We sell robot kits and radio-control models under our own brand and have the hardware made under contract. We need a standard-size digital servo with metal gears for walking-robot joints and large models.

1. Rating at 8.4 V: 3.17 N m stall torque (32 kg cm) and 600 degrees a second. It must run on any supply from 6 to 8.4 V.
2. Duty: lift and hold 4.2 kg hung 25 mm from the shaft's axis, lifting for a third of the time. It must also survive a stall against a 25 mm horn.
3. Travel: 180 degree class, meaning 172 degrees under command. If control is lost, the servo must stop itself without damage.
4. Play at the horn, with the drive held: 1.5 degrees at most.
5. Mounting: an opening of 41 x 21 mm, and tabs 2.5 mm thick with four 4.6 mm holes on 48.5 x 10 mm. The lead's exit may stand out 6 mm at one end.
6. Height, including the shaft: 46 mm at most. Mass: 70 g at most.
7. Horns: the usual 25-tooth spline, 5.9 mm across, with an M3 centre screw.
8. Connection: ordinary servo position pulses over a three-wire lead, at least 230 mm long, with a standard plug of 2.54 mm pitch.
9. Surroundings: dry, dusty rooms up to 35 °C. It needn't be waterproof.
10. Service: our repair desk must be able to change worn gears with hand tools.
11. Volume and price: 30,000 a year, for a middle-priced product. Cost matters, but stripped gears cost us more in returns.
12. The maker produces small mouldings and gears. Its finest gear cutter is module 0.3, and its grinder can't enter bores under 3 mm. Final assembly is by hand.

# The design

**What the horn asks for**

1. *Loads.* The hanging load needs 4.2 × 9.81 × 0.025 = 1.03 N m. A stall against a 25 mm horn pulls the end of the shaft sideways with 3.17 / 0.025 = 127 N. The speed is 100 rpm.

2. *Motor.* I choose a coreless motor, 17 mm across and 18 mm long, because it has no iron core to speed up and reverse. It runs at 25,200 rpm on 7.4 V, so about 28,600 rpm on 8.4 V. A reduction of 260:1 leaves 110 rpm unloaded. At 7 A it gives 19.4 mN m. With an estimated 63 percent through the gears, 0.0194 × 260 × 0.63 = 3.18 N m.

**Folding 260:1 into a 41 x 21 mm opening**

3. *Four meshes, not three.* Three equal meshes need about 6.4:1 each, or 10:64 teeth. At module 0.3 that wheel is 0.3 × 66 = 19.8 mm across, and a 20.5 mm case with 1.1 mm walls leaves 18.3 mm. Four meshes fit: 10:50, 13:47 and 11:49 at module 0.3, then 13:42 at 0.4. The largest wheel is 17.2 mm.

4. *Shared axes.* With an axis for each gear, motor and output would stand 9 + 9 + 9 + 11 = 38 mm apart. I fold the train: the first and third gears turn on one centre pin, and the second sits above the motor. The distance falls to 20 mm. The motor stands upright, so all gears are plain spur gears. Laid flat, it would need an angled first mesh.

5. *Gear materials follow tooth load.* At stall the meshes carry 13, 41, 153 and 377 N; the last is 3.17 N m over 8.4 mm.
   - The motor pinion is brass.
   - The first two wheels are hard-anodised 7075-T6, which keeps the fast gears light.
   - The first pinion is 42CrMo4, toughened as sold.
   - The second and third pinions, third wheel and output gear are case-hardened 16MnCr5.

6. *Gear supports.* The third gear loads the centre pin with roughly 377 + 153 = 530 N, so I use a hardened 2.5 mm roller in brass bushes 7 mm across. The second pinion's root is only 2.85 mm across. A bore for that pin would leave 0.16 mm of wall, so it is solid and runs on its own pivots.

**Holding and stopping the output**

7. *Bearings.* The lower bearing, 6 x 13 x 3.5 mm, sits inside the output gear, on a post. Its middle is 1.35 mm below the middle of the mesh, and it adds little height. It carries about 430 N at stall, against a 440 N static rating. The upper bearing, 6 x 10 x 2.5 mm, is the largest the cover's boss takes.

8. *Shaft.* Gear, shaft and spline are one piece. At the spline's root, 5.3 mm outside and 3 mm inside, stall torsion is 3,170 / 26.2 = 121 MPa.

9. *Stops.* A lug on the gear meets blocks in the cover 95 degrees either side of neutral, 9 degrees past the commanded range. The contact is 2.45 x 3.2 mm at a mean radius of 6.4 mm, so a stall presses it with 495 / 7.8 = 63 MPa.

**Reading the angle without lost motion**

10. A 220 degree potentiometer hangs below the output gear and covers the 190 degrees between stops. In a rigid slot, 0.05 mm of clearance across its 3 mm blade would let it turn about 1 degree either way. A soft TPU key grips the blade instead.

**A case in four layers**

11. *Middle case.* This layer is 6063-T6 aluminium and holds the motor's can closely over about 10 mm of its height. Holding the sustained load makes up to about 1.46² × 1.3 = 2.8 W in the hot winding, and lifting it about 2.3² × 1.3 = 6.9 W. A nylon layer would be lighter, but would keep that heat in.

12. *Other layers.* Bottom cover, gear deck and top cover are PA6-GF30. Tongues line the layers up and hinder dust. Cover and deck fit with 0.05 mm a side, because together they set the gear centres.

13. *Electronics and wires.* The board lies beside the motor's lower end. Two wires go to the motor and three to the potentiometer, in loops long enough for the board to lie beside the open case while they are soldered. Closing the case squeezes the rubber grommet onto the lead. Wired straight to a battery, a short inside the servo could start a fire, so the board needs its own fuse where the supply comes in, which isn't in the model yet. It must pass 7 A at stall and is loaded to three quarters at most: 7 / 0.75 = 9.3 A, so I take 10 A. The lead's 0.028 ohm, there and back, keeps a short below 8.4 / 0.028 = 300 A, and I specify a fuse that can break that.

**Making 30,000 a year**

- Nylon layers: injection moulded, with 0.6 degrees of draft on the main walls. The window for the motor pinion is formed by a core pin from below, so the deck needs no slide.
- Middle case: one extruded section, sawn, bored for the motor and rebated at both ends.
- Pinions and the three intermediate wheels: turned and hobbed. Wheels are broached to grip their pinions' own teeth.
- Output gear: metal injection moulded with spline, lug and slot, then turned, tapped, hobbed, hardened and ground.
- Bushes: turned. Sensor key and grommet: moulded. Label: die-cut. Board: four-layer FR4, with its parts placed by machine.
- Bought: motor, potentiometer, bearings, centre pin, screws, and plug with lead.

**Assembly and service**

1. Press the motor pinion onto its shaft, the other pinions into their wheels, and bushes, bearings and sensor key into their seats.
2. Fix potentiometer and motor under the deck, then slide on the middle case.
3. Slip the first gear sideways under the motor tower's roof and drop in the centre pin.
4. Add the second gear, output gear and third gear, then grease them.
5. Fit the top cover with two screws. The gearbox now holds together for soldering.
6. Solder the board, seat it with the grommet in the bottom cover, and drive four long screws.
7. Trim the current limit to 3.17 N m, test the travel and stick on the label.

For a gear change, these six screws come out and the top cover lifts off. They form their threads in nylon, so repeated openings wear those threads; how many they stand has to be tested.

**Check against the brief**

- Stall torque: to be tested; 3.18 N m calculated at 7 A.
- Speed at 8.4 V: to be tested; 660 degrees a second unloaded leaves 9 percent for friction. At 6 V it can't pass about 470.
- Lift and hold 4.2 kg: to be tested. Lifting takes about 2.3 A. The controller is to cut current to keep the winding below 80 °C, so a hot joint loses torque. Lest it drop the load, the controller's program, still to be written, must first refuse lifts and then, if holding is still too hot, short the motor, which brakes it. The hot winding's 1.3 ohm takes 1.9 V at 1.46 A, so the load sinks at up to about 25,200 × 1.9 / 7.4 / 260 = 25 rpm, or 65 mm a second; this has to be tested.
- Stall against a 25 mm horn: to be tested. The upper bearing sees about 155 to 280 N, depending on the pull's direction, against a 220 N static rating. A shorter horn makes this worse. That rating guards against dents that roughen the running, not against breakage: 220 / 280 = 0.79, and bearing tables allow about 0.5 where a slow bearing may run slightly rough. After repeated stalls, the bearing's play and free turning have to be checked.
- Gear life: to be tested. The aluminium second wheel has an estimated 890 MPa on its flanks at stall and will wear first. Its roots have 250 MPa, half the alloy's yield strength, so a steady stall shouldn't strip it; shocks and fatigue are to be tested.
- Travel: to be tested; the stops leave 190 degrees for the commanded 172.
- Stopping without damage: not met yet. If the motor stalls in full against a stop, the lug's 495 N acts 5.45 mm above the lower bearing, with 8.6 mm between the two, so the upper one takes 495 × 5.45 / 8.6 = 314 N from the lug alone, against its 220 N. The teeth add at most 377 / cos 20° × 1.35 / 8.6 = 63 N, and 220 / (314 + 63) = 0.58 is still above 0.5. But dents count as damage here, so this bearing has to change, for instance to a bronze bush of its size: 377 / (6 × 2.5) = 25 MPa won't dent that, but its friction and play have to be tested. Impact at speed comes on top of this and has to be worked out from the rotor's inertia, then tested, with a look at this bearing afterwards. The stalled winding makes 7² × 1.08 = 53 W, which a hung controller can't cut, so a watchdog must switch the motor off.
- Play: to be tested. Tooth clearances add up to 0.58 degrees at the horn; with bores and bearings I expect about 1. Centres moulded 0.1 mm too wide would add 2 × 0.1 × tan 20° / 8.4 = 0.0087 rad, or 0.5 degrees, at the last mesh and use up the limit, so that distance needs a closer tolerance.
- Opening: met by the case, 40.5 x 20.5 mm in 41 x 21 mm, but not yet by the tabs' roots. The tabs' root radii reach 0.1 mm past its ends, so they must shrink from 0.4 to 0.3 mm unless the buyer agrees to break its edge. The lead's exit stands out 4.6 mm, of 6 allowed.
- Tabs and holes: met, 2.5 mm thick with four 4.6 mm holes on 48.5 x 10 mm.
- Height: met, 41.2 of 46 mm.
- Mass: not shown. 59.3 g is specified; I estimate 63 g from the pieces and about 3 g more for the lead, so 66 of 70 g without the board's parts. A complete servo has to be weighed.
- Spline and horn screw: met, 25 teeth, 5.9 mm across, and M3.
- Lead and plug: met, 265 mm (at least 230) at 2.54 mm pitch. Pulse control: to be tested, since the controller's software is still to be written.
- Supply range: to be tested. The board's fuse has yet to be added and guards only what lies behind it, so the host must still provide one for the lead. A partial short that draws little more than 10 A may not blow the board's fuse and could still start a fire; how it clears shorts has to be tested. Once either fuse has blown, the controller can't short the motor, and a held load can drop. The buyer has to say whether it may; if not, the servo needs a brake.
- Dust and 35 °C: to be tested; the seams have no seals.
- Service with hand tools: met for the gears above the deck. The motor pinion is changed together with the motor, which has to be unsoldered.
- Volume and the maker's limits: the limits are met by the processes above; no cutter is finer than module 0.3 and no bore under 3 mm is ground. Whether hand assembly keeps up with 30,000 a year isn't shown; it has to be timed.
- Price: not costed; this needs quotes for pieces and assembly.

design.py (build123d, millimetres) builds the pieces and their assembly, and ends with product, the parts list, where each made piece names the folder of its shop programs. Its other words: bodies: what moves as one, the first standing still; joins: how the copies of a body hold; joints: a tree, each at 0 in the pose drawn; couples: gears, screws, belts and cables; cables: drawn only; order: each copy with the way it comes from, and how far; show: about six seconds of the product at work; yearly: how many are made in a year; spec: the ratings, loads, sizes and flows of such a product; drives: what moves each axis; tools: tool points with their payload. Part 1 of 2:

FILE: design.py
"""Standard-size digital servo: coreless motor, four spur meshes, 25-tooth spline."""

import math
from collections import namedtuple

from build123d import *


# In each piece x runs along the case toward the lead, y across it and z along the output shaft.
# Heights (_H) count from the bottom face of the servo.

# Case
LENGTH, WIDTH, CORNER_R = 40.5, 20.5, 0.7
BOTTOM_H, MIDDLE_H, DECK_H = 5.5, 17.5, 24.2  # the three seams
DRAFT = 0.6
LEAD_IN = 0.3
JOINT_PLAY, COVER_PLAY = 0.1, 0.05  # a side: at the middle case, and at the top cover, which lines up the gear pins
TONGUE, TONGUE_LEAD, REBATE_DEPTH, REBATE_LIP, REBATE_R = 0.7, 0.2, 0.8, 0.8, 1.6
ROOM_CORNER_R, ROOM_FLOOR_R = 0.5, 0.35
TONGUE_GAP = 2.6  # tongues end this far from the case screws
CASE_WALL = REBATE_LIP + JOINT_PLAY + TONGUE
SCREW_X, SCREW_Y = 17.7, 7.6
SCREW_HOLE, SCREW_PILOT, SCREW_BOSS_R = 2.3, 1.7, 2.1
CASE_SCREWS = [(i * SCREW_X, j * SCREW_Y) for i in (-1, 1) for j in (-1, 1)]

# Gear train, mesh by mesh from the motor. At stall, with the losses of teeth and pins, the teeth carry 13, 41, 153 and 377 N.
# The aluminium second wheel then has 890 MPa on its flanks and 250 at its roots; the two case-hardened meshes have 2200 and 700 at most.
MODULES = (0.3, 0.3, 0.3, 0.4)
PINION_TEETH = (10, 13, 11, 13)
WHEEL_TEETH = (50, 47, 49, 42)
FACES = (1, 1.8, 2.7, 4.4)  # of the wheels
PRESSURE_ANGLE = 20
SHIFTS = (0.35, 0.5, 0.5, 0.5)  # plus on the pinion, minus on the wheel
TOPPING = 0.15  # modules off the pinions' tips, which leaves them a land of 0.4 to 0.5 of the module
PINION_BACKLASH = (0.03, 0.03, 0.03, 0.025)  # off each tooth
WHEEL_BACKLASH = (0.07, 0.07, 0.04, 0.025)  # room for the anodising and for moulded centres 0.1 off; least at the output, where it is felt
Teeth = namedtuple("Teeth", "module count shift backlash topping")
PINIONS = [Teeth(*mesh, TOPPING) for mesh in zip(MODULES, PINION_TEETH, SHIFTS, PINION_BACKLASH)]
WHEELS = [Teeth(module, count, -shift, backlash, 0) for module, count, shift, backlash in zip(MODULES, WHEEL_TEETH, SHIFTS, WHEEL_BACKLASH)]
RATIOS = [wheel / pinion for wheel, pinion in zip(WHEEL_TEETH, PINION_TEETH)]
CENTRES = [m * (pinion + wheel) / 2 for m, pinion, wheel in zip(MODULES, PINION_TEETH, WHEEL_TEETH)]
OUTPUT_X = LENGTH / 2 - 10
CENTRE_X = OUTPUT_X - CENTRES[3]
MOTOR_X = CENTRE_X - CENTRES[0]
END_PLAY, WHEEL_GAP, EDGE_BREAK = 0.1, 0.4, 0.1  # END_PLAY: at each thrust face of the three gears, and once on the output shaft
# At stall the third gear puts 535 N on the centre pin: 620 MPa in the pin, 75 on the cover's bush and 30 on the nylon round it.
PIN_D, PIN_L, PIN_BORE = 2.5, 15, 2.53  # a DIN 5402 needle roller, just under size, on which the first and third gears run
PIVOT_BORE, PIVOT_PLAY, PIVOT_L = 2, 0.03, 1.6  # the second pinion is too small to be bored, and is cut on its own pivots
Bush = namedtuple("Bush", "bore d length boss")
PIN_BUSH, PIVOT_BUSH = Bush(PIN_D + 0.01, 7, 2, 10), Bush(PIVOT_BORE, 4, 1.6, 6.8)
BUSH_PRESS, BUSH_PROUD = 0.04, 0.1  # the knurl's crests bite deeper than BUSH_PRESS
# Each wheel is pressed against its pinion's shoulder, and a bush or the tower on its other side keeps it there.
STUB_D = {1: 4.2, 2: 3.6, 3: 5.6}  # each pinion's teeth are turned down to this inside its wheel
STUB_PILOT = {1: 3.6, 2: 3, 3: 4.75}  # drilled before the toothed hole is broached
STUB_PRESS = 0.02  # the teeth carry the torque; more would close the bores
END_RELIEF_D, END_RELIEF_L = 4.4, WHEEL_GAP  # the first pinion's free end is turned down to clear the output wheel's tips wherever the gears float
BELL_D, BELL_BORE, BELL_WEB = 9.4, 7.6, 2.2
DISH_D, DISH_DEPTH = PIN_BUSH.boss + 2 * WHEEL_GAP, 0.5  # the cover's bush reaches into the third wheel
WHEEL_1_H = 22.1
WHEEL_2_H = WHEEL_1_H + FACES[0] + WHEEL_GAP
OUTPUT_H = WHEEL_2_H + FACES[1] + WHEEL_GAP
WHEEL_3_H = OUTPUT_H + FACES[3] + WHEEL_GAP
GEARS_TOP_H = WHEEL_3_H + FACES[2]
DISH_H = GEARS_TOP_H - DISH_DEPTH
BELL_TOP_H = WHEEL_3_H - WHEEL_GAP
PINION_2_H = BELL_TOP_H - BELL_WEB
DECK_BUSH_H = WHEEL_1_H - END_PLAY - PIN_BUSH.length
COVER_BUSH_H = DISH_H + END_PLAY
TOWER_BUSH_H = PINION_2_H - END_PLAY - PIVOT_BUSH.length
UPPER_PIVOT_H = GEARS_TOP_H + WHEEL_GAP  # this bush stands clear of the third wheel's teeth
PINION_L = {1: OUTPUT_H - END_PLAY - WHEEL_1_H, 2: UPPER_PIVOT_H - END_PLAY - PINION_2_H, 3: DISH_H - OUTPUT_H}
STUB_L = {1: FACES[0], 2: BELL_WEB, 3: FACES[2] - DISH_DEPTH}
PIN_ROOM_H = DECK_BUSH_H + PIN_L + END_PLAY  # the shortest pin still keeps 1.4 in each bush

# Output gear, with the 25T hobby servo spline and its M3 horn screw
SPLINE_TEETH, SPLINE_D, SPLINE_TOP_H = 25, 5.9, 41.2
SPLINE_ROOT_D, SPLINE_LAND, SPLINE_H = 5.3, 0.12, 37
HORN_THREAD, HORN_THREAD_L, HORN_DRILL, HORN_DRILL_L, HORN_SINK = 3, 6, 2.5, 8.5, 3.5  # depths
Bearing = namedtuple("Bearing", "bore d width inner_d relief_d")
LOWER_BEARING = Bearing(6, 13, 3.5, 8, 11.6)  # 618/6, static rating 440 N: 340 N from the teeth at stall, 425 with the horn's pull
UPPER_BEARING = Bearing(6, 10, 2.5, 7.2, 8.4)  # MR106, the largest that the boss takes, static rating 220 N: 90 N sustained, 160 to 275 with the horn's pull at stall
LOWER_BEARING_H, UPPER_BEARING_H, BEARING_RELIEF = 24.8, 33.9, 0.2
COVER_SEAT_D, GEAR_SEAT_D = UPPER_BEARING.d - 0.04, LOWER_BEARING.d - 0.01  # light presses; each ring also lies against its seat's floor
HUB_D, SHOULDER_D, SHOULDER_R, JOURNAL_D, MIM_DRAFT = 15, 6.6, 0.3, 5.99, 0.5
SHOULDER_TOP_H = UPPER_BEARING_H - END_PLAY
POST_TOP_H = LOWER_BEARING_H + LOWER_BEARING.width - BEARING_RELIEF
SLOT_H = LOWER_BEARING_H + LOWER_BEARING.width + BEARING_RELIEF
SLOT_W, SLOT_L, SLOT_DEPTH = 3, 5, 2.2  # takes the sensor drive
DRIVE_PRESS, DRIVE_GRIP = 0.1, 0.2  # the drive is this much tight in the slot and on the potentiometer's blade
DRIVE_FUNNEL = 0.4  # on the drive and on the blade: they turn a potentiometer that is up to 25 degrees off into line
LUG_R, LUG_T, LUG_H = 7.6, 2.4, UPPER_BEARING_H - 3 * END_PLAY  # the stop: at stall 500 N on 7.8 mm2, 0.6 of what the nylon bears
TRAVEL, STOP_ANGLE, HORN_REACH = 172, 95, 25

# Motor
MOTOR_D, MOTOR_L, MOTOR_H = 17, 18, 19.2  # MOTOR_H is its front face
MOTOR_NOSE_D, MOTOR_NOSE_L, MOTOR_TAIL_D, MOTOR_TAIL_L = 4.5, 0.8, 6, 1
MOTOR_SHAFT_D, MOTOR_SHAFT_L, MOTOR_SCREW_Y, MOTOR_PLAY = 1.5, 4.5, 5.2, 0.05
MOTOR_TAG_X, MOTOR_TAG_Y, MOTOR_TAG = 5, 5.2, (0.3, 1.5, 1)
MOTOR_CAN, MOTOR_CAP, MOTOR_MAGNET_D, MOTOR_MAGNET_L, MOTOR_CUP_D, MOTOR_CUP = 1.2, 1, 12.4, 11, 14.2, 0.7
MOTOR_PINION_L, MOTOR_PINION_BORE = 2.4, 1.45
MOTOR_PINION_H = MOTOR_H + MOTOR_SHAFT_L - MOTOR_PINION_L

# Potentiometer
POT_H, POT_D, POT_L, POT_BUSH_D, POT_BUSH_L = 16.8, 12, 3.6, 5, 2.2  # POT_H is its mounting face
POT_EAR_T, POT_EAR_W, POT_SCREW_Y, POT_EAR_HOLE = 0.6, 3.4, 7, 1.8
POT_SHAFT_D, POT_BLADE_T, POT_BLADE_L = 3, 1.5, 2.4
POT_TAG_X, POT_TAG_PITCH, POT_TAG = -7.2, 2.5, (3, 1, 0.3)
POT_SHAFT_TOP_H = SLOT_H + SLOT_DEPTH - 0.3

# Top cover
TAB_H, TAB_T, TAB_SPAN, TAB_W, TAB_R, TAB_ROOT_R = 27, 2.5, 54.5, 20.1, 2.5, 0.4
MOUNT_X, MOUNT_Y, MOUNT_D, MOUNT_SLOT, MOUNT_SLOT_R = 48.5, 10, 4.6, 1.8, 0.3  # standard servo bay
TAB_RIB_SPAN, TAB_RIB_W, TAB_RIB_T = 50.4, 1.4, 1.2
MARK_X, MARK_Y, MARK_D, MARK_MIDDLE_D, MARK_DEPTH = 23.2, 8.5, 1.3, 1.9, 0.1  # ejector marks under the tabs
TIP_MARK_X, TIP_MARK_Y, TIP_MARK_D = 26.4, 3, 0.9
SHOULDER_H, SHOULDER_END_H, SHOULDER_BEND_X, SHOULDER_EDGE_R = 33, 31.4, -10, 0.8
CROWN_H, CROWN_R, CROWN_DRAFT, CROWN_EDGE_R, CROWN_FOOT_R = 35.6, 9.4, 2.5, 0.3, 0.6
SLOPE_X, SLOPE_END_X, SLOPE_ANGLE = -15.2, -19.7, 39
PANEL_X, PANEL_L, PANEL_W, PANEL_DEPTH = -17.4, 3.2, 16.8, 0.3
PAD_X, PAD_L, PAD_W, PAD_H = -7.7, 12, 17.5, 36.5
LABEL_L, LABEL_W, LABEL_R, LABEL_T, LABEL_SUNK, LABEL_PLAY = 10.6, 16, 0.6, 0.1, 0.3, 0.2
BOSS_D, BOSS_H, DISC_D, DISC_H, SHAFT_HOLE = 13.2, 37.2, 11.4, 37.5, 6.3
PIN_BOSS_D, RIB_H, RIB_W, RIB_R, RIB_COUNT = 4.6, 36.2, 0.8, 8.6, 6
TOP_SCREW_X, TOP_SCREW_Y, TOP_SEAT_H, TOP_SEAT_D, TOP_BOSS_D = 3.05, 8.05, 34.4, 3.6, 4.2
TOP_SCREWS = [(TOP_SCREW_X, j * TOP_SCREW_Y) for j in (-1, 1)]
SMALL_HOLE, SMALL_PILOT, SMALL_BOSS_D = 1.9, 1.4, 3.6  # for the 1.7 screws
COVER_WALL, COVER_BOSS_R, COVER_PILOT_H = 1.1, 1.75, 30
CEILING_H, COLLAR_D, SEAT_UNDER_H, SEAT_UNDER_D = 34.4, 12.4, 33.55, 5.4
STOP_BLOCK, STOP_BLOCK_H = 4, OUTPUT_H + FACES[3] + 3 * END_PLAY

# Gear deck
FLOOR_H, DECK_WALL = MOTOR_H + 1.6, COVER_WALL + COVER_PLAY + TONGUE
TOWER_FLAT, TOWER_ROOF_H, TOWER_TAPER = 1, 25.4, 2
LIP_GAP, WHEEL_1_SLIP = 16, (0.4, 6.2)  # the first wheel slips in sideways under the tower's roof, through a gap in the tongue
POST_BORE, POST_RIB_W, POST_RIB_R, POT_RING_D = 3.3, 1.6, 3.9, 7.2
BUTTRESS, BUTTRESS_ROOT = 1.4, 4.6  # thickness at the wall and at the post
MOTOR_SCREW_HOLE, POT_PILOT_H = 1.8, POT_H + 4.2

# Middle case
SLEEVE_BEVEL = 0.4
SLEEVE_WALL, SEAT_PLAY, CHANNEL_D, SLEEVE_R = 1.3, 0.05, 2.4, 0.5
HORN_Y, BAY_X, LUG_X, LUG_Y = 6.5, -3, 14.4, 6.2

# Bottom cover
BEVEL_W, BEVEL_H = 1.25, 1.7
BOTTOM_FLOOR = 1.8
RECESS_DEPTH, RECESS_R = 1, 2.6
GATE_D, GATE_DEPTH, GATE_PIP_D = 2.4, 0.6, 1.1
LEDGE_XS, LEDGE_W, LEDGE_L, FENCE = (1, 13), 1, 0.8, 1  # carry the board
WELL_H, WELL_PLAY, WELL_L, WELL_W = MOTOR_H - MOTOR_L - 0.2, 0.5, 4.4, 2.8  # wells in the floor for the motor's tail, tags and wires
NOTCH_LEAD = 0.5

# Board: its origin is the middle of the case
BOARD_T, BOARD_X0, BOARD_W, BOARD_NOTCH, BOARD_R = 1, -0.9, 16.9, 0.15, 0.6
BOARD_X1 = 17.7  # 0.25 into the grommet's inner flange, which holds the board against the fences
BOARD_PLAY = 0.1  # between the bottom cover's ledges and the middle case
BOARD_H = BOTTOM_H + REBATE_DEPTH - BOARD_PLAY - BOARD_T
LEAD_PADS = [(14, y) for y in (-2, 0, 2)]  # ground, supply, signal
MOTOR_PADS = [(7.1, y) for y in (-4.6, 4.6)]
POT_PADS = [(x, -6.6) for x in (10, 11.6, 13.2)]
POWER_HOLE, SIGNAL_HOLE = 1, 0.6

# Grommet, lead and plug
LEAD_H, LEAD_D, LEAD_L = 3.95, 1.3, 265
MOTOR_WIRE_D, POT_WIRE_D = 1, 0.8
FLANGE_W, FLANGE_T, FLANGE_HIGH, FLANGE_R = 7.4, 1.1, 4.2, 0.6
NECK_W, NECK_HIGH, NOSE_L, NOSE_TAPER, NOSE_R = 5.7, 2 * (BOTTOM_H - LEAD_H), 3.5, 2, 0.8
NECK_SQUEEZE = 0.2  # a side: closing the case clamps the neck on the lead
# The five inside wires loop above the board, so that it can lie beside the case while they are soldered.
CAPACITOR_X, SENSOR_TURN, SENSOR_TURN_R, SENSOR_LOOP_H = 9.5, (12.5, 0), 3.5, 12.4
RISER_X, RISER_Y, MOTOR_LOOP_H = -1.6, 6.6, 10.5  # the motor wires rise between the motor's seat and the board's edge
HANK = [(8, 7, 90), (49, 10, 90), (27, 11, 180), (26, 10, 180), (25, 6, 180)]
LEAD_SAG = (15, 75)
PLUG_L, PLUG_W, PLUG_T, PLUG_PITCH, PLUG_KEY = 14, 7.9, 2.7, 2.54, 0.6  # JR servo plug

# Screws: diameter, length, head diameter, head height
CASE_SCREW, TOP_SCREW = (2, 28, 3.5, RECESS_DEPTH), (1.7, 16, 3, 1.1)  # the case screws' low heads lie flush
POT_SCREW, MOTOR_SCREW = (1.7, 4, 3, 1.1), (1.6, 3, 3.2, 1.3)

LOW = (Align.CENTER, Align.CENTER, Align.MIN)
CUT = Mode.SUBTRACT


def levels(base):
    """Sketch planes by their height in the servo, for a piece whose origin lies at the height base."""
    return lambda height: Plane.XY.offset(height - base)


def side_plane(base):
    """The long middle plane of such a piece; its second coordinate is the height in the servo."""
    return Plane(origin=(0, 0, -base), x_dir=(1, 0, 0), z_dir=(0, -1, 0))


def discs(plane, d, *centres):
    with BuildSketch(plane) as sketch:
        with Locations(*centres):
            Circle(d / 2)
    return sketch.sketch


def case_outline(plane):
    with BuildSketch(plane) as sketch:
        RectangleRounded(LENGTH, WIDTH, CORNER_R)
    return sketch.sketch


def corner_pads(plane, radius):
    """Four squares, each rounded about its case screw, that run out past the corners of the case."""
    side = 4 * radius
    with BuildSketch(plane) as sketch:
        with GridLocations(2 * (SCREW_X + radius), 2 * (SCREW_Y + radius), 2, 2):
            RectangleRounded(side, side, radius)
    return sketch.sketch


def room_outline(plane, wall, boss_r):
    """The inside of a case layer, with a screw boss in each corner."""
    with BuildSketch(plane) as sketch:
        Rectangle(LENGTH - 2 * wall, WIDTH - 2 * wall)
        add(corner_pads(Plane.XY, boss_r), mode=CUT)
        fillet([v for v in sketch.vertices() if abs(v.X) > LENGTH / 2 - wall - 0.01 or abs(v.Y) > WIDTH / 2 - wall - 0.01], ROOM_CORNER_R)
    return sketch.sketch


def drafted(outline, amount):
    """A room: the outline extruded along z, its sides leaning in by the mould's draft and its floor rounded."""
    with BuildPart() as block:
        extrude(outline, amount)
        draft(block.faces().filter_by(Axis.Z, reverse=True), Plane(origin=outline.bounding_box().center(), z_dir=(0, 0, amount)), DRAFT)
        fillet(block.edges().group_by(Axis.Z)[-1 if amount > 0 else 0], ROOM_FLOOR_R)
    return block.part


def tongues(plane, amount, inset, side_gap=0, end_gap=0):
    """Straight tongues along the four walls, with lead-ins, which register one layer in the next."""
    with BuildPart() as ribs:
        with BuildSketch(plane):
            with GridLocations(0, WIDTH - 2 * inset - TONGUE, 1, 2):
                Rectangle(2 * (SCREW_X - TONGUE_GAP), TONGUE)
            with GridLocations(LENGTH - 2 * inset - TONGUE, 0, 2, 1):
                Rectangle(TONGUE, 2 * (SCREW_Y - TONGUE_GAP))
            if side_gap:
                Rectangle(side_gap, WIDTH, mode=CUT)
            if end_gap:
                with Locations((LENGTH / 2, 0)):
                    Rectangle(end_gap, end_gap, mode=CUT)
        extrude(amount=amount, taper=DRAFT)
        chamfer(ribs.edges().group_by(Axis.Z)[-1 if amount > 0 else 0], TONGUE_LEAD)
    return ribs.part


def polar(radius, angle):
    return radius * math.cos(angle), radius * math.sin(angle)


def tip_d(teeth):
    return teeth.module * (teeth.count + 2 + 2 * teeth.shift - 2 * teeth.topping)


def root_d(teeth):
    return teeth.module * (teeth.count - 2.5 + 2 * teeth.shift)


def base_r(teeth):
    return teeth.module * teeth.count / 2 * math.cos(math.radians(PRESSURE_ANGLE))


def half_tooth(teeth, radius):
    """Half the angle that an involute tooth covers at this radius."""
    alpha, there = math.radians(PRESSURE_ANGLE), math.acos(min(base_r(teeth) / radius, 1))
    return (math.pi / 2 + 2 * teeth.shift * math.tan(alpha) - teeth.backlash / teeth.module) / teeth.count + math.tan(alpha) - alpha - math.tan(there) + there


def gear_outline(plane, teeth):
    """Involute spur teeth, the first on +x."""
    tip, root = tip_d(teeth) / 2, root_d(teeth) / 2
    foot = max(root, base_r(teeth))
    flank = [(r, half_tooth(teeth, r)) for r in (foot, (foot + tip) / 2, tip)]
    pitch, edges = 2 * math.pi / teeth.count, []
    for k in range(teeth.count):
        rising = [polar(r, k * pitch - half) for r, half in flank]
        falling = [polar(r, k * pitch + half) for r, half in reversed(flank)]
        gap = [polar(root, k * pitch + a) for a in (flank[0][1], pitch / 2, pitch - flank[0][1])]
        edges += [Edge.make_three_point_arc(*three) for three in (rising, (rising[2], polar(tip, k * pitch), falling[0]), falling, gap)]
        if foot > root:
            edges += [Edge.make_line(falling[2], gap[0]), Edge.make_line(gap[2], polar(foot, (k + 1) * pitch - flank[0][1]))]
    return plane * Face(Wire(edges))


def spline_outline(plane):
    """The 25 serrations of the 25T servo spline."""
    pitch, flanks = 2 * math.pi / SPLINE_TEETH, [(SPLINE_ROOT_D / 2, SPLINE_LAND / SPLINE_ROOT_D - math.pi / SPLINE_TEETH), (SPLINE_D / 2, -SPLINE_LAND / SPLINE_D)]
    tooth = flanks + [(r, -a) for r, a in reversed(flanks)]
    with BuildSketch(plane) as sketch:
        Polygon(*[polar(r, k * pitch + a) for k in range(SPLINE_TEETH) for r, a in tooth], align=None)
    return sketch.sketch


def toothed_hole(plane, stage):
    """The broached hole in a wheel that grips the turned-down teeth of this stage's pinion at their tips and flanks."""
    teeth = PINIONS[stage]
    tight = STUB_PRESS / (2 * teeth.module * math.tan(math.radians(PRESSURE_ANGLE)))
    with BuildSketch(plane) as sketch:
        add(gear_outline(Plane.XY, teeth._replace(shift=teeth.shift - tight)))
        Circle((STUB_D[stage] - STUB_PRESS) / 2, mode=Mode.INTERSECT)
        Circle(STUB_PILOT[stage] / 2)
    return sketch.sketch


def half_section(*points):
    """A closed outline of (radius, z) points, to revolve about z."""
    with BuildSketch(Plane.XZ) as sketch:
        Polygon(*points, align=None)
    return sketch.sketch


def seats(plane_at, d, mouth, floor, *centres):
    """Round seats from the height mouth to the height floor, each with a lead-in."""
    way = math.copysign(1, floor - mouth)
    with BuildPart() as tool:
        extrude(discs(plane_at(mouth), d, *centres), floor - mouth)
        extrude(discs(plane_at(mouth), d + LEAD_IN, *centres), way * LEAD_IN, taper=30)
    return tool.part


def bush_seat(plane_at, bush, thrust_face, way, centre):
    """The seat of a bush whose thrust face lies at this height; way is 1 if the seat lies above that face."""
    mouth, floor, d = thrust_face + way * BUSH_PROUD, thrust_face + way * bush.length, bush.d - BUSH_PRESS
    with BuildPart() as tool:
        extrude(discs(plane_at(mouth), d, centre), floor - mouth)
        extrude(discs(plane_at(mouth), d + 3 * EDGE_BREAK, centre), way * 2 * EDGE_BREAK, taper=45)
    return tool.part


def shoulder_profile(plane, inset):
    """The top cover's shoulder from the side: it curves down over the motor and is bevelled at the lead end."""
    end, top, low = LENGTH / 2, SHOULDER_H - inset, SHOULDER_END_H - inset
    bevel = SHOULDER_H - SHOULDER_END_H + inset / 2
    with BuildSketch(plane) as sketch:
        with BuildLine():
            Polyline((-end, low), (-end, MIDDLE_H), (end, MIDDLE_H), (end, top - bevel), (end - bevel, top), (SHOULDER_BEND_X, top))
            TangentArc((SHOULDER_BEND_X, top), (-end, low), tangent=(-1, 0))
        make_face()
        fillet([v for v in sketch.vertices() if v.X > 0 and v.Y > TAB_H], SHOULDER_EDGE_R)
    return sketch.sketch


def crown_profile(plane, top, inset):
    """The crown from the side: flat, then sloping down at the motor end."""
    slope, run = math.tan(math.radians(SLOPE_ANGLE)), LENGTH / 4
    x = SLOPE_X + inset / math.sin(math.radians(SLOPE_ANGLE)) - (CROWN_H - top) / slope
    with BuildSketch(plane) as sketch:
        Polygon((x - run, top - run * slope), (x - run, MIDDLE_H), (LENGTH, MIDDLE_H), (LENGTH, top), (x, top), align=None)
    return sketch.sketch


def crown_outline(plane, inset):
    """The crown from above: square at the motor end, round about the output shaft."""
    r, x = CROWN_R - inset, SLOPE_END_X + inset
    with BuildSketch(plane) as sketch:
        with BuildLine():
            Polyline((OUTPUT_X, r), (x, r), (x, -r), (OUTPUT_X, -r))
            ThreePointArc((OUTPUT_X, -r), (OUTPUT_X + r, 0), (OUTPUT_X, r))
        make_face()
    return sketch.sketch


def cover_room(wall=COVER_WALL):
    """The gearbox room inside the top cover."""
    at, side = levels(DECK_H), side_plane(DECK_H)
    with BuildPart() as room:
        add(drafted(room_outline(at(DECK_H), wall, COVER_BOSS_R), SHOULDER_H - DECK_H))
        extrude(shoulder_profile(side, wall), WIDTH, both=True, mode=Mode.INTERSECT)
        with BuildPart():
            extrude(crown_outline(at(TAB_H + TAB_T), wall + 0.1), CEILING_H - TAB_H - TAB_T, taper=1)
            extrude(crown_profile(side, CEILING_H, wall + PANEL_DEPTH), WIDTH, both=True, mode=Mode.INTERSECT)
            extrude(corner_pads(at(DECK_H), COVER_BOSS_R + 0.2), CROWN_H - DECK_H, mode=CUT)
    return room.part


def tab_blends():
    """The radii at the roots of the tabs, above and below; each runs out into the drafted wall."""
    root, middle = LENGTH / 2 - 0.05, TAB_H + TAB_T / 2
    with BuildPart() as blends:
        with BuildSketch(side_plane(DECK_H)):
            with Locations((0, middle)):
                Rectangle(2 * (root + TAB_ROOT_R), TAB_T + 2 * TAB_ROOT_R)
                with GridLocations(2 * (root + TAB_ROOT_R), TAB_T + 2 * TAB_ROOT_R, 2, 2):
                    Circle(TAB_ROOT_R, mode=CUT)
        extrude(amount=WIDTH / 2 - CORNER_R, both=True)
    return blends.part


def stop_blocks():
    """Two blocks between the ceiling and the side walls, which the output gear's lug meets face to face"""
    at, depth = levels(DECK_H), STOP_BLOCK_H - CEILING_H
    with BuildPart() as blocks:
        with BuildSketch(at(CEILING_H)):
            for j in (-1, 1):
                with Locations(Location((OUTPUT_X, 0), j * STOP_ANGLE)):
                    with Locations((0, j * (LUG_T + STOP_BLOCK) / 2)):
                        Rectangle(WIDTH / 2, STOP_BLOCK, align=(Align.MIN, Align.CENTER))
            Rectangle(LENGTH, UPPER_BEARING.bore, mode=CUT)
        extrude(amount=depth, taper=DRAFT)
        add(cover_room(COVER_WALL / 2), mode=Mode.INTERSECT)
        extrude(discs(at(CEILING_H), tip_d(WHEELS[2]) + 2 * WHEEL_GAP, (CENTRE_X, 0)), depth, taper=-DRAFT, mode=CUT)
        extrude(discs(at(CEILING_H), UPPER_BEARING.d + LEAD_IN, (OUTPUT_X, 0)), depth, taper=-DRAFT, mode=CUT)
    return blocks.part


def make_top_cover():
    at, side = levels(DECK_H), side_plane(DECK_H)
    output, centre, motor = (OUTPUT_X, 0), (CENTRE_X, 0), (MOTOR_X, 0)
    crown_base = TAB_H + TAB_T
    with BuildPart() as cover:
        # Body and crown
        extrude(case_outline(at(TAB_H)), DECK_H - TAB_H, taper=DRAFT)
        extrude(case_outline(at(TAB_H)), CROWN_H - TAB_H, taper=DRAFT)
        extrude(shoulder_profile(side, 0), WIDTH, both=True, mode=Mode.INTERSECT)
        body = cover.part
        with BuildPart() as crown:
            extrude(crown_outline(at(crown_base), 0), PAD_H - crown_base, taper=CROWN_DRAFT)
            extrude(crown_profile(side, CROWN_H, 0), WIDTH, both=True, mode=Mode.INTERSECT)
            fillet(crown.edges().filter_by(Axis.Y).sort_by(Axis.Z)[-1], 2)
            fillet([e for e in crown.edges() if e.bounding_box().min.Z > crown_base - DECK_H + 1 and not (e.geom_type == GeomType.LINE and abs(e.tangent_at().Y) > 0.9)], CROWN_EDGE_R)
        fillet(new_edges(body, crown.part, combined=cover.part), CROWN_FOOT_R)
        # Sunk panel on the slope
        with BuildPart(mode=CUT):
            with BuildSketch(at(crown_base)):
                with Locations((PANEL_X, 0)):
                    RectangleRounded(PANEL_L, PANEL_W, LABEL_R)
            extrude(amount=PAD_H - crown_base)
            extrude(crown_profile(side, CROWN_H, PANEL_DEPTH), WIDTH, both=True, mode=CUT)
        # Mounting tabs with their ribs and open holes
        with BuildSketch(at(TAB_H)) as tabs:
            RectangleRounded(TAB_SPAN, TAB_W, TAB_R)
            with GridLocations(MOUNT_X, MOUNT_Y, 2, 2):
                Circle(MOUNT_D / 2, mode=CUT)
            with GridLocations(TAB_SPAN, MOUNT_Y, 2, 2):
                Rectangle(MOUNT_D, MOUNT_SLOT, mode=CUT)
            fillet([v for v in tabs.vertices() if abs(abs(abs(v.Y) - MOUNT_Y / 2) - MOUNT_SLOT / 2) < 0.01], MOUNT_SLOT_R)
        extrude(amount=TAB_T)
        add(tab_blends())
        with BuildSketch(at(crown_base)):
            RectangleRounded(TAB_RIB_SPAN, TAB_RIB_W, 0.3)
        extrude(amount=TAB_RIB_T, taper=3)
        with BuildSketch(at(TAB_H)):
            with GridLocations(2 * MARK_X, 2 * MARK_Y, 2, 2):
                Circle(MARK_D / 2)
            with GridLocations(2 * MARK_X, 0, 2, 1):
                Circle(MARK_MIDDLE_D / 2)
            with GridLocations(2 * TIP_MARK_X, 2 * TIP_MARK_Y, 2, 2):
                Circle(TIP_MARK_D / 2)
        extrude(amount=MARK_DEPTH, mode=CUT)
        # Label pad, pin boss, radial ribs and the stepped output boss
        with BuildSketch(at(CROWN_H)):
            with Locations((PAD_X, 0)):
                RectangleRounded(PAD_L, PAD_W, LABEL_R)
        extrude(amount=PAD_H - CROWN_H, taper=CROWN_DRAFT)
        with BuildSketch(at(PAD_H)):
            with Locations((PAD_X, 0)):
                RectangleRounded(LABEL_L + LABEL_PLAY, LABEL_W + LABEL_PLAY, LABEL_R)
        extrude(amount=-LABEL_SUNK, mode=CUT)
        with BuildSketch(at(CROWN_H)):
            with Locations((CENTRE_X, 0)):
                Circle(PIN_BOSS_D / 2)
                Rectangle(CENTRES[3], RIB_W, align=(Align.MIN, Align.CENTER))
            with Locations(output):
                with PolarLocations(RIB_R / 2, RIB_COUNT):
                    Rectangle(RIB_R, RIB_W)
        extrude(amount=RIB_H - CROWN_H)
        extrude(discs(at(CROWN_H), BOSS_D, output), BOSS_H - CROWN_H, taper=CROWN_DRAFT)
        fillet(cover.edges().group_by(Axis.Z)[-1], CROWN_EDGE_R)
        extrude(discs(at(BOSS_H), DISC_D, output), DISC_H - BOSS_H, taper=CROWN_DRAFT)
        extrude(discs(at(SHOULDER_END_H), TOP_BOSS_D, *TOP_SCREWS), TOP_SEAT_H - SHOULDER_END_H, taper=DRAFT)
        # Inside: the room, then what hangs from its ceiling
        add(cover_room(), mode=CUT)
        extrude(discs(at(CEILING_H), COLLAR_D, output), UPPER_BEARING_H - CEILING_H)
        extrude(discs(at(CEILING_H), PIN_BUSH.boss, centre), COVER_BUSH_H + BUSH_PROUD - CEILING_H, taper=DRAFT)
        with BuildSketch(at(CEILING_H)):
            with Locations(((MOTOR_X + CENTRE_X) / 2, 0)):
                SlotCenterToCenter(CENTRES[0], PIVOT_BUSH.boss)
        extrude(amount=UPPER_PIVOT_H + BUSH_PROUD - CEILING_H)
        with BuildSketch(at(CEILING_H)):
            add(discs(Plane.XY, SEAT_UNDER_D, *TOP_SCREWS))
            Rectangle(LENGTH, 2 * CROWN_R - COVER_WALL, mode=Mode.INTERSECT)
        extrude(amount=SEAT_UNDER_H - CEILING_H)
        add(stop_blocks())
        # Seats for the MR106 bearing and the bushes, and the screw holes
        add(seats(at, COVER_SEAT_D, UPPER_BEARING_H, UPPER_BEARING_H + UPPER_BEARING.width, output), mode=CUT)
        extrude(discs(at(UPPER_BEARING_H), UPPER_BEARING.relief_d, output), UPPER_BEARING.width + BEARING_RELIEF, mode=CUT)
        extrude(discs(at(UPPER_BEARING_H), SHAFT_HOLE, output), DISC_H - UPPER_BEARING_H, mode=CUT)
        add(bush_seat(at, PIN_BUSH, COVER_BUSH_H, 1, centre), mode=CUT)
        add(bush_seat(at, PIVOT_BUSH, UPPER_PIVOT_H, 1, motor), mode=CUT)
        extrude(discs(at(CEILING_H), PIN_D + 0.2, centre), PIN_ROOM_H - CEILING_H, mode=CUT)
        extrude(discs(at(TOP_SEAT_H), TOP_SEAT_D, *TOP_SCREWS), PAD_H - TOP_SEAT_H, mode=CUT)
        extrude(discs(at(DECK_H), SMALL_HOLE, *TOP_SCREWS), TOP_SEAT_H - DECK_H, mode=CUT)
        add(seats(at, SCREW_PILOT, DECK_H, COVER_PILOT_H, *CASE_SCREWS), mode=CUT)
    return cover.part


def pinion_chamber():
    """The room for the motor's nose and pinion in the deck's tower, and its window toward the first wheel."""
    at, d, motor = levels(MIDDLE_H), MOTOR_NOSE_D + SEAT_PLAY, (MOTOR_X, 0)
    with BuildPart() as chamber:
        add(seats(at, d, MOTOR_H, FLOOR_H, motor))
        extrude(discs(at(FLOOR_H), d, motor), TOWER_ROOF_H - FLOOR_H, taper=TOWER_TAPER)
        with BuildSketch(at(MOTOR_H)):
            add(discs(Plane.XY, PIVOT_BUSH.boss + 0.2, motor))
            with Locations((MOTOR_X + TOWER_FLAT, 0)):
                Rectangle(WIDTH, WIDTH, align=(Align.MAX, Align.CENTER), mode=CUT)
        extrude(amount=TOWER_ROOF_H - MOTOR_H, taper=DRAFT)
    return chamber.part


def make_gear_deck():
    at = levels(MIDDLE_H)
    output, centre, motor = (OUTPUT_X, 0), (CENTRE_X, 0), (MOTOR_X, 0)
    pot_screws = [(OUTPUT_X, j * POT_SCREW_Y) for j in (-1, 1)]
    with BuildPart() as deck:
        # Frame, with a room on each side of the floor, and the tongues
        extrude(case_outline(at(MIDDLE_H)), DECK_H - MIDDLE_H, taper=DRAFT)
        add(drafted(room_outline(at(MIDDLE_H), CASE_WALL, SCREW_BOSS_R), MOTOR_H - MIDDLE_H), mode=CUT)
        add(drafted(room_outline(at(DECK_H), DECK_WALL, SCREW_BOSS_R), FLOOR_H - DECK_H), mode=CUT)
        add(tongues(at(MIDDLE_H), JOINT_PLAY - REBATE_DEPTH, REBATE_LIP + JOINT_PLAY))
        add(tongues(at(DECK_H), REBATE_DEPTH, COVER_WALL + COVER_PLAY, side_gap=LIP_GAP))
        # Tower over the motor pinion, with the second gear's lower bush
        extrude(discs(at(FLOOR_H), PIVOT_BUSH.boss, motor), PINION_2_H - END_PLAY - BUSH_PROUD - FLOOR_H, taper=DRAFT)
        add(pinion_chamber(), mode=CUT)
        add(bush_seat(at, PIVOT_BUSH, PINION_2_H - END_PLAY, -1, motor), mode=CUT)
        extrude(discs(at(MOTOR_H), MOTOR_SCREW_HOLE, *[(MOTOR_X, j * MOTOR_SCREW_Y) for j in (-1, 1)]), FLOOR_H - MOTOR_H, mode=CUT)
        # Bosses for the centre bush and four small screws
        boss_top = WHEEL_1_H - END_PLAY - BUSH_PROUD
        extrude(discs(at(FLOOR_H), PIN_BUSH.boss, centre), boss_top - FLOOR_H)
        extrude(discs(at(FLOOR_H), SMALL_BOSS_D, *TOP_SCREWS, *pot_screws), boss_top - FLOOR_H)
        add(bush_seat(at, PIN_BUSH, WHEEL_1_H - END_PLAY, -1, centre), mode=CUT)
        # Post for the 618/6 bearing, whose inner ring stands on three ribs
        extrude(discs(at(LOWER_BEARING_H), LOWER_BEARING.bore - 0.02, output), POST_TOP_H - LOWER_BEARING_H)
        chamfer(deck.edges().filter_by(GeomType.CIRCLE).filter_by(lambda e: e.arc_center.X > 0).sort_by(Axis.Z)[-1], LEAD_IN)
        extrude(discs(at(FLOOR_H), LOWER_BEARING.bore + 0.2, output), LOWER_BEARING_H - FLOOR_H, taper=1)
        with BuildSketch(at(FLOOR_H)):
            with Locations(output):
                with PolarLocations(POST_RIB_R / 2, 3):
                    Rectangle(POST_RIB_R, POST_RIB_W)
        extrude(amount=LOWER_BEARING_H - FLOOR_H, taper=DRAFT)
        # Buttresses above and below the floor lead the post's load into the walls
        with BuildSketch(at(FLOOR_H)):
            with Locations(output):
                reach, end, root = WIDTH / 2 - DECK_WALL + TONGUE / 2, BUTTRESS / 2, BUTTRESS_ROOT / 2
                Polygon((root, 0), (end, reach), (-end, reach), (-root, 0), (-end, -reach), (end, -reach), align=None)
                Rectangle(LENGTH / 2 - OUTPUT_X - DECK_WALL + TONGUE / 2, BUTTRESS, align=(Align.MIN, Align.CENTER))
        extrude(amount=LOWER_BEARING_H - WHEEL_GAP - FLOOR_H, taper=DRAFT)
        with BuildSketch(at(MOTOR_H)):
            with Locations(output):
                Rectangle(BUTTRESS, 2 * POT_SCREW_Y)
        extrude(amount=MIDDLE_H - MOTOR_H, taper=DRAFT)
        # Underside: the potentiometer's ring and the bosses for four small screws
        extrude(discs(at(MOTOR_H), POT_RING_D, output), MIDDLE_H - MOTOR_H, taper=DRAFT)
        extrude(discs(at(MOTOR_H), SMALL_BOSS_D, *pot_screws), POT_H - MOTOR_H, taper=DRAFT)
        extrude(discs(at(MOTOR_H), SMALL_BOSS_D, *TOP_SCREWS), MIDDLE_H - MOTOR_H, taper=DRAFT)
        add(seats(at, POT_BUSH_D + SEAT_PLAY, MIDDLE_H, MOTOR_H, output), mode=CUT)
        extrude(discs(at(MOTOR_H), POST_BORE, output), POST_TOP_H - MOTOR_H, taper=DRAFT, mode=CUT)
        add(seats(at, SMALL_PILOT, POT_H, POT_PILOT_H, *pot_screws), mode=CUT)
        extrude(discs(at(boss_top), SMALL_HOLE + 0.1, *TOP_SCREWS), DECK_H - boss_top, mode=CUT)
        add(seats(at, SMALL_PILOT, boss_top, MIDDLE_H, *TOP_SCREWS), mode=CUT)
        extrude(discs(at(MIDDLE_H), SCREW_HOLE, *CASE_SCREWS), DECK_H - MIDDLE_H, mode=CUT)
    return deck.part


def sleeve_section(seat_d):
    """The middle case's extruded section: motor seat, board bay and four open screw channels"""
    inner_x, inner_y = SCREW_X + CHANNEL_D / 2, WIDTH / 2 - SLEEVE_WALL
    with BuildSketch() as bays:
        with Locations((BAY_X, 0)):
            Rectangle(LUG_X - BAY_X, 2 * inner_y, align=(Align.MIN, Align.CENTER))
            Rectangle(inner_x - BAY_X, 2 * LUG_Y, align=(Align.MIN, Align.CENTER))
        with Locations((MOTOR_X, 0)):
            Circle((MOTOR_D + SEAT_PLAY) / 2 + SLEEVE_WALL, mode=CUT)
            Rectangle(SCREW_X + MOTOR_X, 2 * HORN_Y, align=(Align.MAX, Align.CENTER))
        with GridLocations(2 * SCREW_X, 0, 2, 1):
            SlotCenterToCenter(2 * SCREW_Y, CHANNEL_D, rotation=90)
        fillet([v for v in bays.vertices() if BAY_X - 0.1 < v.X < SCREW_X and abs(abs(v.Y) - SCREW_Y) > 0.01 or -SCREW_X < v.X < MOTOR_X - 1 and abs(v.Y) < SCREW_Y - 0.1], SLEEVE_R)
    with BuildSketch() as section:
        Rectangle(LENGTH, WIDTH)
        chamfer(section.vertices(), SLEEVE_BEVEL)
        add(bays.sketch, mode=CUT)
        with Locations((MOTOR_X, 0)):
            Circle(seat_d / 2, mode=CUT)
    return section.sketch


def make_middle_case():
    high = MIDDLE_H - BOTTOM_H
    with BuildPart() as sleeve:
        extrude(sleeve_section(MOTOR_D + SEAT_PLAY), high)
        # A rebate at each end for the tongues of deck and bottom cover
        with BuildSketch(Plane.XY, Plane.XY.offset(high - REBATE_DEPTH)):
            RectangleRounded(LENGTH - 2 * REBATE_LIP, WIDTH - 2 * REBATE_LIP, REBATE_R)
        extrude(amount=REBATE_DEPTH, mode=CUT)
        extrude(discs(Plane.XY.offset(high - REBATE_DEPTH), MOTOR_D + SEAT_PLAY + 2 * LEAD_IN, (MOTOR_X, 0)), -LEAD_IN, taper=45, mode=CUT)
    return sleeve.part


def make_bottom_cover():
    at = levels(0)
    with BuildPart() as cover:
        extrude(case_outline(at(BOTTOM_H)), BEVEL_H - BOTTOM_H, taper=DRAFT)
        with BuildSketch(at(0), mode=Mode.PRIVATE) as sole:
            RectangleRounded(LENGTH - 2 * BEVEL_W, WIDTH - 2 * BEVEL_W, CORNER_R / 2)
        loft([cover.faces().sort_by(Axis.Z)[0], sole.sketch.face()], ruled=True)
        extrude(corner_pads(at(0), RECESS_R), RECESS_DEPTH, mode=CUT)
        # Dimple round the gate
        revolve(half_section((GATE_D / 2, 0), (GATE_D / 2 - GATE_DEPTH / 3, GATE_DEPTH), (GATE_PIP_D / 2 + 0.05, GATE_DEPTH), (GATE_PIP_D / 2, 0)), Axis.Z, mode=CUT)
        # Tray, tongues, and the ledges and fences that hold the board
        add(drafted(room_outline(at(BOTTOM_H), CASE_WALL, SCREW_BOSS_R), BOTTOM_FLOOR - BOTTOM_H), mode=CUT)
        with BuildSketch(at(BOTTOM_FLOOR)):
            with Locations((MOTOR_X, 0)):
                Circle(MOTOR_TAIL_D / 2 + WELL_PLAY)
            with Locations(*[(MOTOR_X + MOTOR_TAG_X - 2 * WELL_PLAY, j * (MOTOR_TAG_Y + WELL_PLAY / 2)) for j in (-1, 1)]):
                RectangleRounded(WELL_L, WELL_W, WELL_PLAY, align=(Align.MIN, Align.CENTER))
        extrude(amount=WELL_H - BOTTOM_FLOOR, taper=DRAFT, mode=CUT)
        add(tongues(at(BOTTOM_H), REBATE_DEPTH - JOINT_PLAY, REBATE_LIP + JOINT_PLAY, end_gap=NECK_W + 2 * NOTCH_LEAD))
        wall_y = WIDTH / 2 - CASE_WALL
        with BuildSketch(at(BOTTOM_FLOOR)):
            with Locations(*[(x, j * wall_y) for x in LEDGE_XS for j in (-1, 1)]):
                Rectangle(LEDGE_W, 2 * LEDGE_L)
        extrude(amount=BOARD_H - BOTTOM_FLOOR, taper=DRAFT)
        with BuildPart() as fences:
            with BuildSketch(at(BOTTOM_FLOOR)):
                with Locations(*[(BOARD_X0 - FENCE / 2, j * (wall_y - FENCE / 2)) for j in (-1, 1)]):
                    Rectangle(FENCE, 2 * FENCE)
            extrude(amount=BOTTOM_H + REBATE_DEPTH / 2 - BOTTOM_FLOOR, taper=DRAFT)
            chamfer(fences.edges().group_by(Axis.Z)[-1], LEAD_IN)
        # Notch for the grommet, with a lead-in that the flange covers
        with BuildSketch(at(BOTTOM_H)):
            with Locations((LENGTH / 2, 0)):
                Rectangle(NECK_W, NECK_W)
        extrude(amount=-NECK_HIGH, taper=DRAFT, mode=CUT)
        with BuildSketch(at(BOTTOM_H)):
            with Locations((LENGTH / 2, 0)):
                Rectangle(NECK_W, NECK_W + 2 * NOTCH_LEAD)
        extrude(amount=-2 * NOTCH_LEAD, taper=30, mode=CUT)
        extrude(discs(at(0), SCREW_HOLE, *CASE_SCREWS), BOTTOM_H, mode=CUT)
    return cover.part


def make_grommet():
    """Its origin is the middle of the lead at the outer face of the case."""
    across = lambda x: Plane.YZ.offset(x)
    with BuildPart() as grommet:
        with BuildSketch(across(0), across(-CASE_WALL - JOINT_PLAY - FLANGE_T)):
            RectangleRounded(FLANGE_W, FLANGE_HIGH, FLANGE_R)
        extrude(amount=FLANGE_T)
        fillet(grommet.edges().group_by(Axis.X)[-1], FLANGE_R / 2)
        chamfer(grommet.edges().group_by(Axis.X)[0], LEAD_IN)
        with BuildSketch(across(0)):
            RectangleRounded(NECK_W + 2 * NECK_SQUEEZE, NECK_HIGH + 2 * NECK_SQUEEZE, 0.3)
        extrude(amount=-CASE_WALL - JOINT_PLAY)
        with BuildSketch(across(FLANGE_T)):
            RectangleRounded(NECK_W, NECK_HIGH, NOSE_R)
        extrude(amount=NOSE_L, taper=NOSE_TAPER)
        fillet(grommet.edges().group_by(Axis.X)[-1], 0.3)
        with BuildSketch(across(0)):
            SlotCenterToCenter(2 * LEAD_D, LEAD_D)
        extrude(amount=2 * NOSE_L, both=True, mode=CUT)
    return grommet.part


def make_label():
    with BuildPart() as label:
        with BuildSketch():
            RectangleRounded(LABEL_L, LABEL_W, LABEL_R)
        extrude(amount=LABEL_T)
    return label.part


def board_outline():
    with BuildSketch() as outline:
        with Locations((BOARD_X0, 0)):
            Rectangle(BOARD_X1 - BOARD_X0, BOARD_W, align=(Align.MIN, Align.CENTER))
        with GridLocations(2 * SCREW_X, 2 * SCREW_Y, 2, 2):
            Rectangle(2 * (SCREW_BOSS_R + BOARD_NOTCH), 2 * (SCREW_BOSS_R + BOARD_NOTCH), mode=CUT)
        fillet(outline.vertices(), BOARD_R)
    return outline.sketch


def make_board():
    with BuildPart() as board:
        extrude(board_outline(), BOARD_T)
        with Locations(*LEAD_PADS, *MOTOR_PADS):
            Hole(POWER_HOLE / 2)
        with Locations(*POT_PADS):
            Hole(SIGNAL_HOLE / 2)
    return board.part


def make_motor_pinion():
    with BuildPart() as pinion:
        extrude(gear_outline(Plane.XY, PINIONS[0]), MOTOR_PINION_L, dir=(0, 0, 1))
        Hole(MOTOR_PINION_BORE / 2)
    return pinion.part


def pinion(stage):
    """A pinion whose teeth are turned down at z = 0, where the wheel is pressed on."""
    tip, stub, length = tip_d(PINIONS[stage]) / 2, STUB_D[stage] / 2, PINION_L[stage]
    with BuildPart() as part:
        extrude(gear_outline(Plane.XY, PINIONS[stage]), length, dir=(0, 0, 1))
        revolve(half_section((stub - EDGE_BREAK, 0), (tip + 1, 0), (tip + 1, STUB_L[stage]), (stub, STUB_L[stage]), (stub, 2 * EDGE_BREAK)), Axis.Z, mode=CUT)
    return part.part


def bored_pinion(stage):
    with BuildPart() as part:
        add(pinion(stage))
        Hole(PIN_BORE / 2)
    return part.part


def make_first_pinion():
    tip, relief, top = tip_d(PINIONS[1]) / 2, END_RELIEF_D / 2, PINION_L[1]
    with BuildPart() as part:
        add(bored_pinion(1))
        revolve(half_section((relief, top - END_RELIEF_L), (tip + 1, top - END_RELIEF_L), (tip + 1, top), (relief, top)), Axis.Z, mode=CUT)
    return part.part


def make_second_pinion():
    with BuildPart() as part:
        with Locations((0, 0, -PIVOT_L)):
            Cylinder((PIVOT_BORE - PIVOT_PLAY) / 2, PINION_L[2] + 2 * PIVOT_L, align=LOW)
        chamfer(part.edges().filter_by(GeomType.CIRCLE), 2 * EDGE_BREAK)
        add(pinion(2))
    return part.part


def make_third_pinion():
    """Its bore is too small for the grinder, so it is reamed before hardening, with 0.03 of play for the quench"""
    return bored_pinion(3)


def flat_wheel(stage):
    with BuildPart() as wheel:
        extrude(gear_outline(Plane.XY, WHEELS[stage - 1]), FACES[stage - 1], dir=(0, 0, 1))
        extrude(toothed_hole(Plane.XY, stage), FACES[stage - 1], mode=CUT)
    return wheel.part


def make_first_wheel():
    return flat_wheel(1)


def make_third_wheel():
    with BuildPart() as wheel:
        add(flat_wheel(3))
        Cylinder(DISH_D / 2, DISH_DEPTH, align=LOW, mode=CUT)
    return wheel.part


def make_second_wheel():
    """A bell that covers the deck's tower."""
    high = BELL_TOP_H - WHEEL_2_H
    with BuildPart() as wheel:
        extrude(gear_outline(Plane.XY, WHEELS[1]), FACES[1], dir=(0, 0, 1))
        Cylinder(BELL_D / 2, high, align=LOW)
        chamfer(wheel.edges().group_by(Axis.Z)[-1], LEAD_IN)
        Cylinder(BELL_BORE / 2, high - BELL_WEB, align=LOW, mode=CUT)
        extrude(toothed_hole(Plane.XY, 2), high, mode=CUT)
    return wheel.part


def shoulder_and_lug():
    """The output gear's shaft up to the bearing's shoulder, with the stop lug, as moulded"""
    at, foot = levels(OUTPUT_H), OUTPUT_H + FACES[3]
    with BuildPart() as shaft:
        extrude(discs(at(OUTPUT_H), SHOULDER_D + 2 * SHOULDER_R + 1, (0, 0)), FACES[3])
        extrude(discs(at(foot), SHOULDER_D, (0, 0)), SHOULDER_TOP_H - foot, taper=MIM_DRAFT)
        fillet(shaft.edges().filter_by_position(Axis.Z, FACES[3], FACES[3]).sort_by(SortBy.LENGTH)[0], SHOULDER_R)
        with BuildSketch(at(foot)):
            Circle(LUG_R)
            Rectangle(2 * LUG_R, LUG_T, align=(Align.MIN, Align.CENTER), mode=Mode.INTERSECT)
        extrude(amount=LUG_H - foot, taper=MIM_DRAFT)
    return shaft.part

def drive_slot():
    """The room for the sensor drive in the output gear, with its lead-in"""
    mouth = levels(OUTPUT_H)(SLOT_H)
    with BuildPart() as slot:
        with BuildSketch(mouth):
            SlotOverall(SLOT_L, SLOT_W)
        extrude(amount=SLOT_DEPTH)
        with BuildSketch(mouth):
            SlotOverall(SLOT_L + LEAD_IN, SLOT_W + LEAD_IN)
        extrude(amount=LEAD_IN, taper=30)
    return slot.part


def make_output_gear():
    at = levels(OUTPUT_H)
    top, foot, pocket = SPLINE_TOP_H - OUTPUT_H, LOWER_BEARING_H - OUTPUT_H, SLOT_H - OUTPUT_H
    seat, relief, floor = GEAR_SEAT_D / 2, LOWER_BEARING.relief_d / 2, foot + LOWER_BEARING.width
    with BuildPart() as gear:
        extrude(gear_outline(Plane.XY, WHEELS[3]), FACES[3], dir=(0, 0, 1))
        extrude(discs(Plane.XY, HUB_D, (0, 0)), foot)
        add(shoulder_and_lug())
        Cylinder(JOURNAL_D / 2, SPLINE_H - OUTPUT_H, align=LOW)
        extrude(spline_outline(at(SPLINE_H)), SPLINE_TOP_H - SPLINE_H)
        revolve(half_section((SPLINE_D / 2 - 2 * EDGE_BREAK, top), (SPLINE_D / 2 + EDGE_BREAK, top), (SPLINE_D / 2 + EDGE_BREAK, top - 3 * EDGE_BREAK)), Axis.Z, mode=CUT)
        # M3 hole for the horn screw
        point = HORN_DRILL / 2 / math.tan(math.radians(59))
        revolve(half_section((0, top), (HORN_SINK / 2, top), (HORN_THREAD / 2, top - (HORN_SINK - HORN_THREAD) / 2), (HORN_THREAD / 2, top - HORN_THREAD_L), (HORN_DRILL / 2, top - HORN_THREAD_L), (HORN_DRILL / 2, top - HORN_DRILL_L), (0, top - HORN_DRILL_L - point)), Axis.Z, mode=CUT)
        # Seat of the 618/6 bearing, and the slot for the sensor drive
        revolve(half_section((0, foot), (seat + 2 * EDGE_BREAK, foot), (seat, foot + 2 * EDGE_BREAK), (seat, floor), (relief, floor), (relief, pocket), (0, pocket)), Axis.Z, mode=CUT)
        add(drive_slot(), mode=CUT)
    return gear.part


def make_sensor_drive():
    """A soft key that turns the potentiometer's blade with the output gear, without lost motion"""
    with BuildPart() as drive:
        with BuildSketch():
            SlotOverall(SLOT_L + DRIVE_PRESS, SLOT_W + DRIVE_PRESS)
            RectangleRounded(POT_SHAFT_D + 2 * DRIVE_GRIP, POT_BLADE_T - DRIVE_GRIP, 0.3, mode=CUT)
        extrude(amount=SLOT_DEPTH)
        ends = drive.faces().sort_by(Axis.Z)
        funnel, nose = ends[0].inner_wires()[0].edges(), ends[-1].outer_wire().edges()
        chamfer(funnel, DRIVE_FUNNEL)
        chamfer(nose, LEAD_IN)
    return drive.part


def ring(bore, d, length):
    with BuildPart() as part:
        Cylinder(d / 2, length, align=LOW)
        Hole(bore / 2)
        chamfer(part.edges().filter_by(GeomType.CIRCLE), EDGE_BREAK)
    return part.part


def make_pin_bush():
    """Knurled outside, to hold in the nylon; the knurl is drawn plain"""
    return ring(PIN_BUSH.bore, PIN_BUSH.d, PIN_BUSH.length)


def make_pivot_bush():
    """Knurled like the pin bush"""
    return ring(PIVOT_BUSH.bore, PIVOT_BUSH.d, PIVOT_BUSH.length)


def make_centre_pin():
    with BuildPart() as pin:
        Cylinder(PIN_D / 2, PIN_L, align=LOW)
        chamfer(pin.edges().filter_by(GeomType.CIRCLE), 2 * EDGE_BREAK)
    return pin.part


def inner_ring(bearing):
    return ring(bearing.bore, bearing.inner_d, bearing.width)


def outer_ring(bearing):
    """The balls and their cage are drawn as part of this ring"""
    return ring(bearing.inner_d + 0.06, bearing.d, bearing.width)


def make_bearing_inner_ring():
    return inner_ring(UPPER_BEARING)


def make_bearing_outer_ring():
    return outer_ring(UPPER_BEARING)


def make_lower_bearing_inner_ring():
    return inner_ring(LOWER_BEARING)


def make_lower_bearing_outer_ring():
    return outer_ring(LOWER_BEARING)


def pan_screw(d, length, head_d, head_h):
    """Pan head with a cross recess; the origin lies under the head."""
    with BuildPart() as screw:
        Cylinder(head_d / 2, head_h, align=LOW)
        fillet(screw.edges().group_by(Axis.Z)[-1], head_h * 0.45)
        extrude(discs(Plane.XY, d, (0, 0)), -length)
        chamfer(screw.edges().group_by(Axis.Z)[0], d / 6)
        with BuildPart(mode=CUT):
            with BuildSketch():
                Rectangle(head_d, d / 3.5)
                Rectangle(d / 3.5, head_d)
                RegularPolygon(d / 2.4, 4)
            extrude(amount=head_h)
            Cone(d / 4, head_d / 2.8, head_h, align=LOW, mode=Mode.INTERSECT)
    return screw.part


def make_case_screw():
    return pan_screw(*CASE_SCREW)


def make_top_screw():
    return pan_screw(*TOP_SCREW)


def make_potentiometer_screw():
    return pan_screw(*POT_SCREW)


def make_motor_screw():
    return pan_screw(*MOTOR_SCREW)


def make_motor_case():
    """Can, magnet, bearings and brush cap; the front face lies at z = 0."""
    r, bore, back = MOTOR_D / 2, MOTOR_SHAFT_D / 2 + 0.02, MOTOR_TAIL_L - MOTOR_L
    with BuildPart() as case:
        with Locations((0, 0, back)):
            Cylinder(r, -back, align=LOW)
        chamfer(case.edges().filter_by(GeomType.CIRCLE), LEAD_IN)
        Cylinder(MOTOR_NOSE_D / 2, MOTOR_NOSE_L, align=LOW)
        extrude(discs(Plane.XY.offset(back), MOTOR_TAIL_D, (0, 0)), -MOTOR_TAIL_L)
        front, magnet, cap = -MOTOR_CAN, -MOTOR_CAN - MOTOR_MAGNET_L, back + MOTOR_CAP
        revolve(half_section((0, MOTOR_NOSE_L), (bore, MOTOR_NOSE_L), (bore, magnet), (MOTOR_MAGNET_D / 2, magnet), (MOTOR_MAGNET_D / 2, 2 * front), (r - MOTOR_CAN, 2 * front), (r - MOTOR_CAN, cap), (bore, cap), (bore, back), (0, back)), Axis.Z, mode=CUT)
        extrude(discs(Plane.XY, MOTOR_SCREW[0], *[(0, j * MOTOR_SCREW_Y) for j in (-1, 1)]), 2 * front, mode=CUT)
        with Locations(*[(MOTOR_TAG_X, j * MOTOR_TAG_Y, -MOTOR_L) for j in (-1, 1)]):
            Box(*MOTOR_TAG, align=LOW)
    return case.part


def make_motor_rotor():
    """Shaft, commutator and copper cup; the knurl under the pinion is drawn plain"""
    shaft, cup, back = MOTOR_SHAFT_D / 2, MOTOR_CUP_D / 2, MOTOR_TAIL_L - MOTOR_L
    rim, plate, cap = -2 * MOTOR_CAN - 0.4, -MOTOR_CAN - MOTOR_MAGNET_L - 0.3, back + MOTOR_CAP + MOTOR_PLAY
    with BuildPart() as rotor:
        revolve(half_section((0, MOTOR_SHAFT_L), (shaft - EDGE_BREAK, MOTOR_SHAFT_L), (shaft, MOTOR_SHAFT_L - LEAD_IN), (shaft, plate), (cup - MOTOR_CUP, plate), (cup - MOTOR_CUP, rim), (cup, rim), (cup, plate - MOTOR_CAP), (2 * shaft, plate - MOTOR_CAP), (2 * shaft, cap), (shaft, cap), (shaft, back + MOTOR_PLAY), (0, back + MOTOR_PLAY)), Axis.Z)
    return rotor.part


def make_potentiometer_body():
    """The face of its mounting plate lies at z = 0."""
    with BuildPart() as body:
        with BuildSketch():
            SlotCenterToCenter(2 * POT_SCREW_Y, POT_EAR_W, rotation=90)
            with GridLocations(0, 2 * POT_SCREW_Y, 1, 2):
                Circle(POT_EAR_HOLE / 2, mode=CUT)
        extrude(amount=-POT_EAR_T)
        with BuildSketch():
            Circle(POT_D / 2)
            Rectangle(POT_D, 2 * POT_SCREW_Y - SMALL_BOSS_D, mode=Mode.INTERSECT)
        extrude(amount=-POT_L)
        Cylinder(POT_BUSH_D / 2, POT_BUSH_L, align=LOW)
        extrude(discs(Plane.XY.offset(POT_BUSH_L), POT_SHAFT_D + 0.04, (0, 0)), -POT_BUSH_L - POT_L / 2, mode=CUT)
        with Locations(*[(POT_TAG_X + POT_TAG[0] / 3, k * POT_TAG_PITCH, -POT_EAR_T - POT_TAG[2]) for k in (-1, 0, 1)]):
            Box(*POT_TAG, align=LOW)
    return body.part
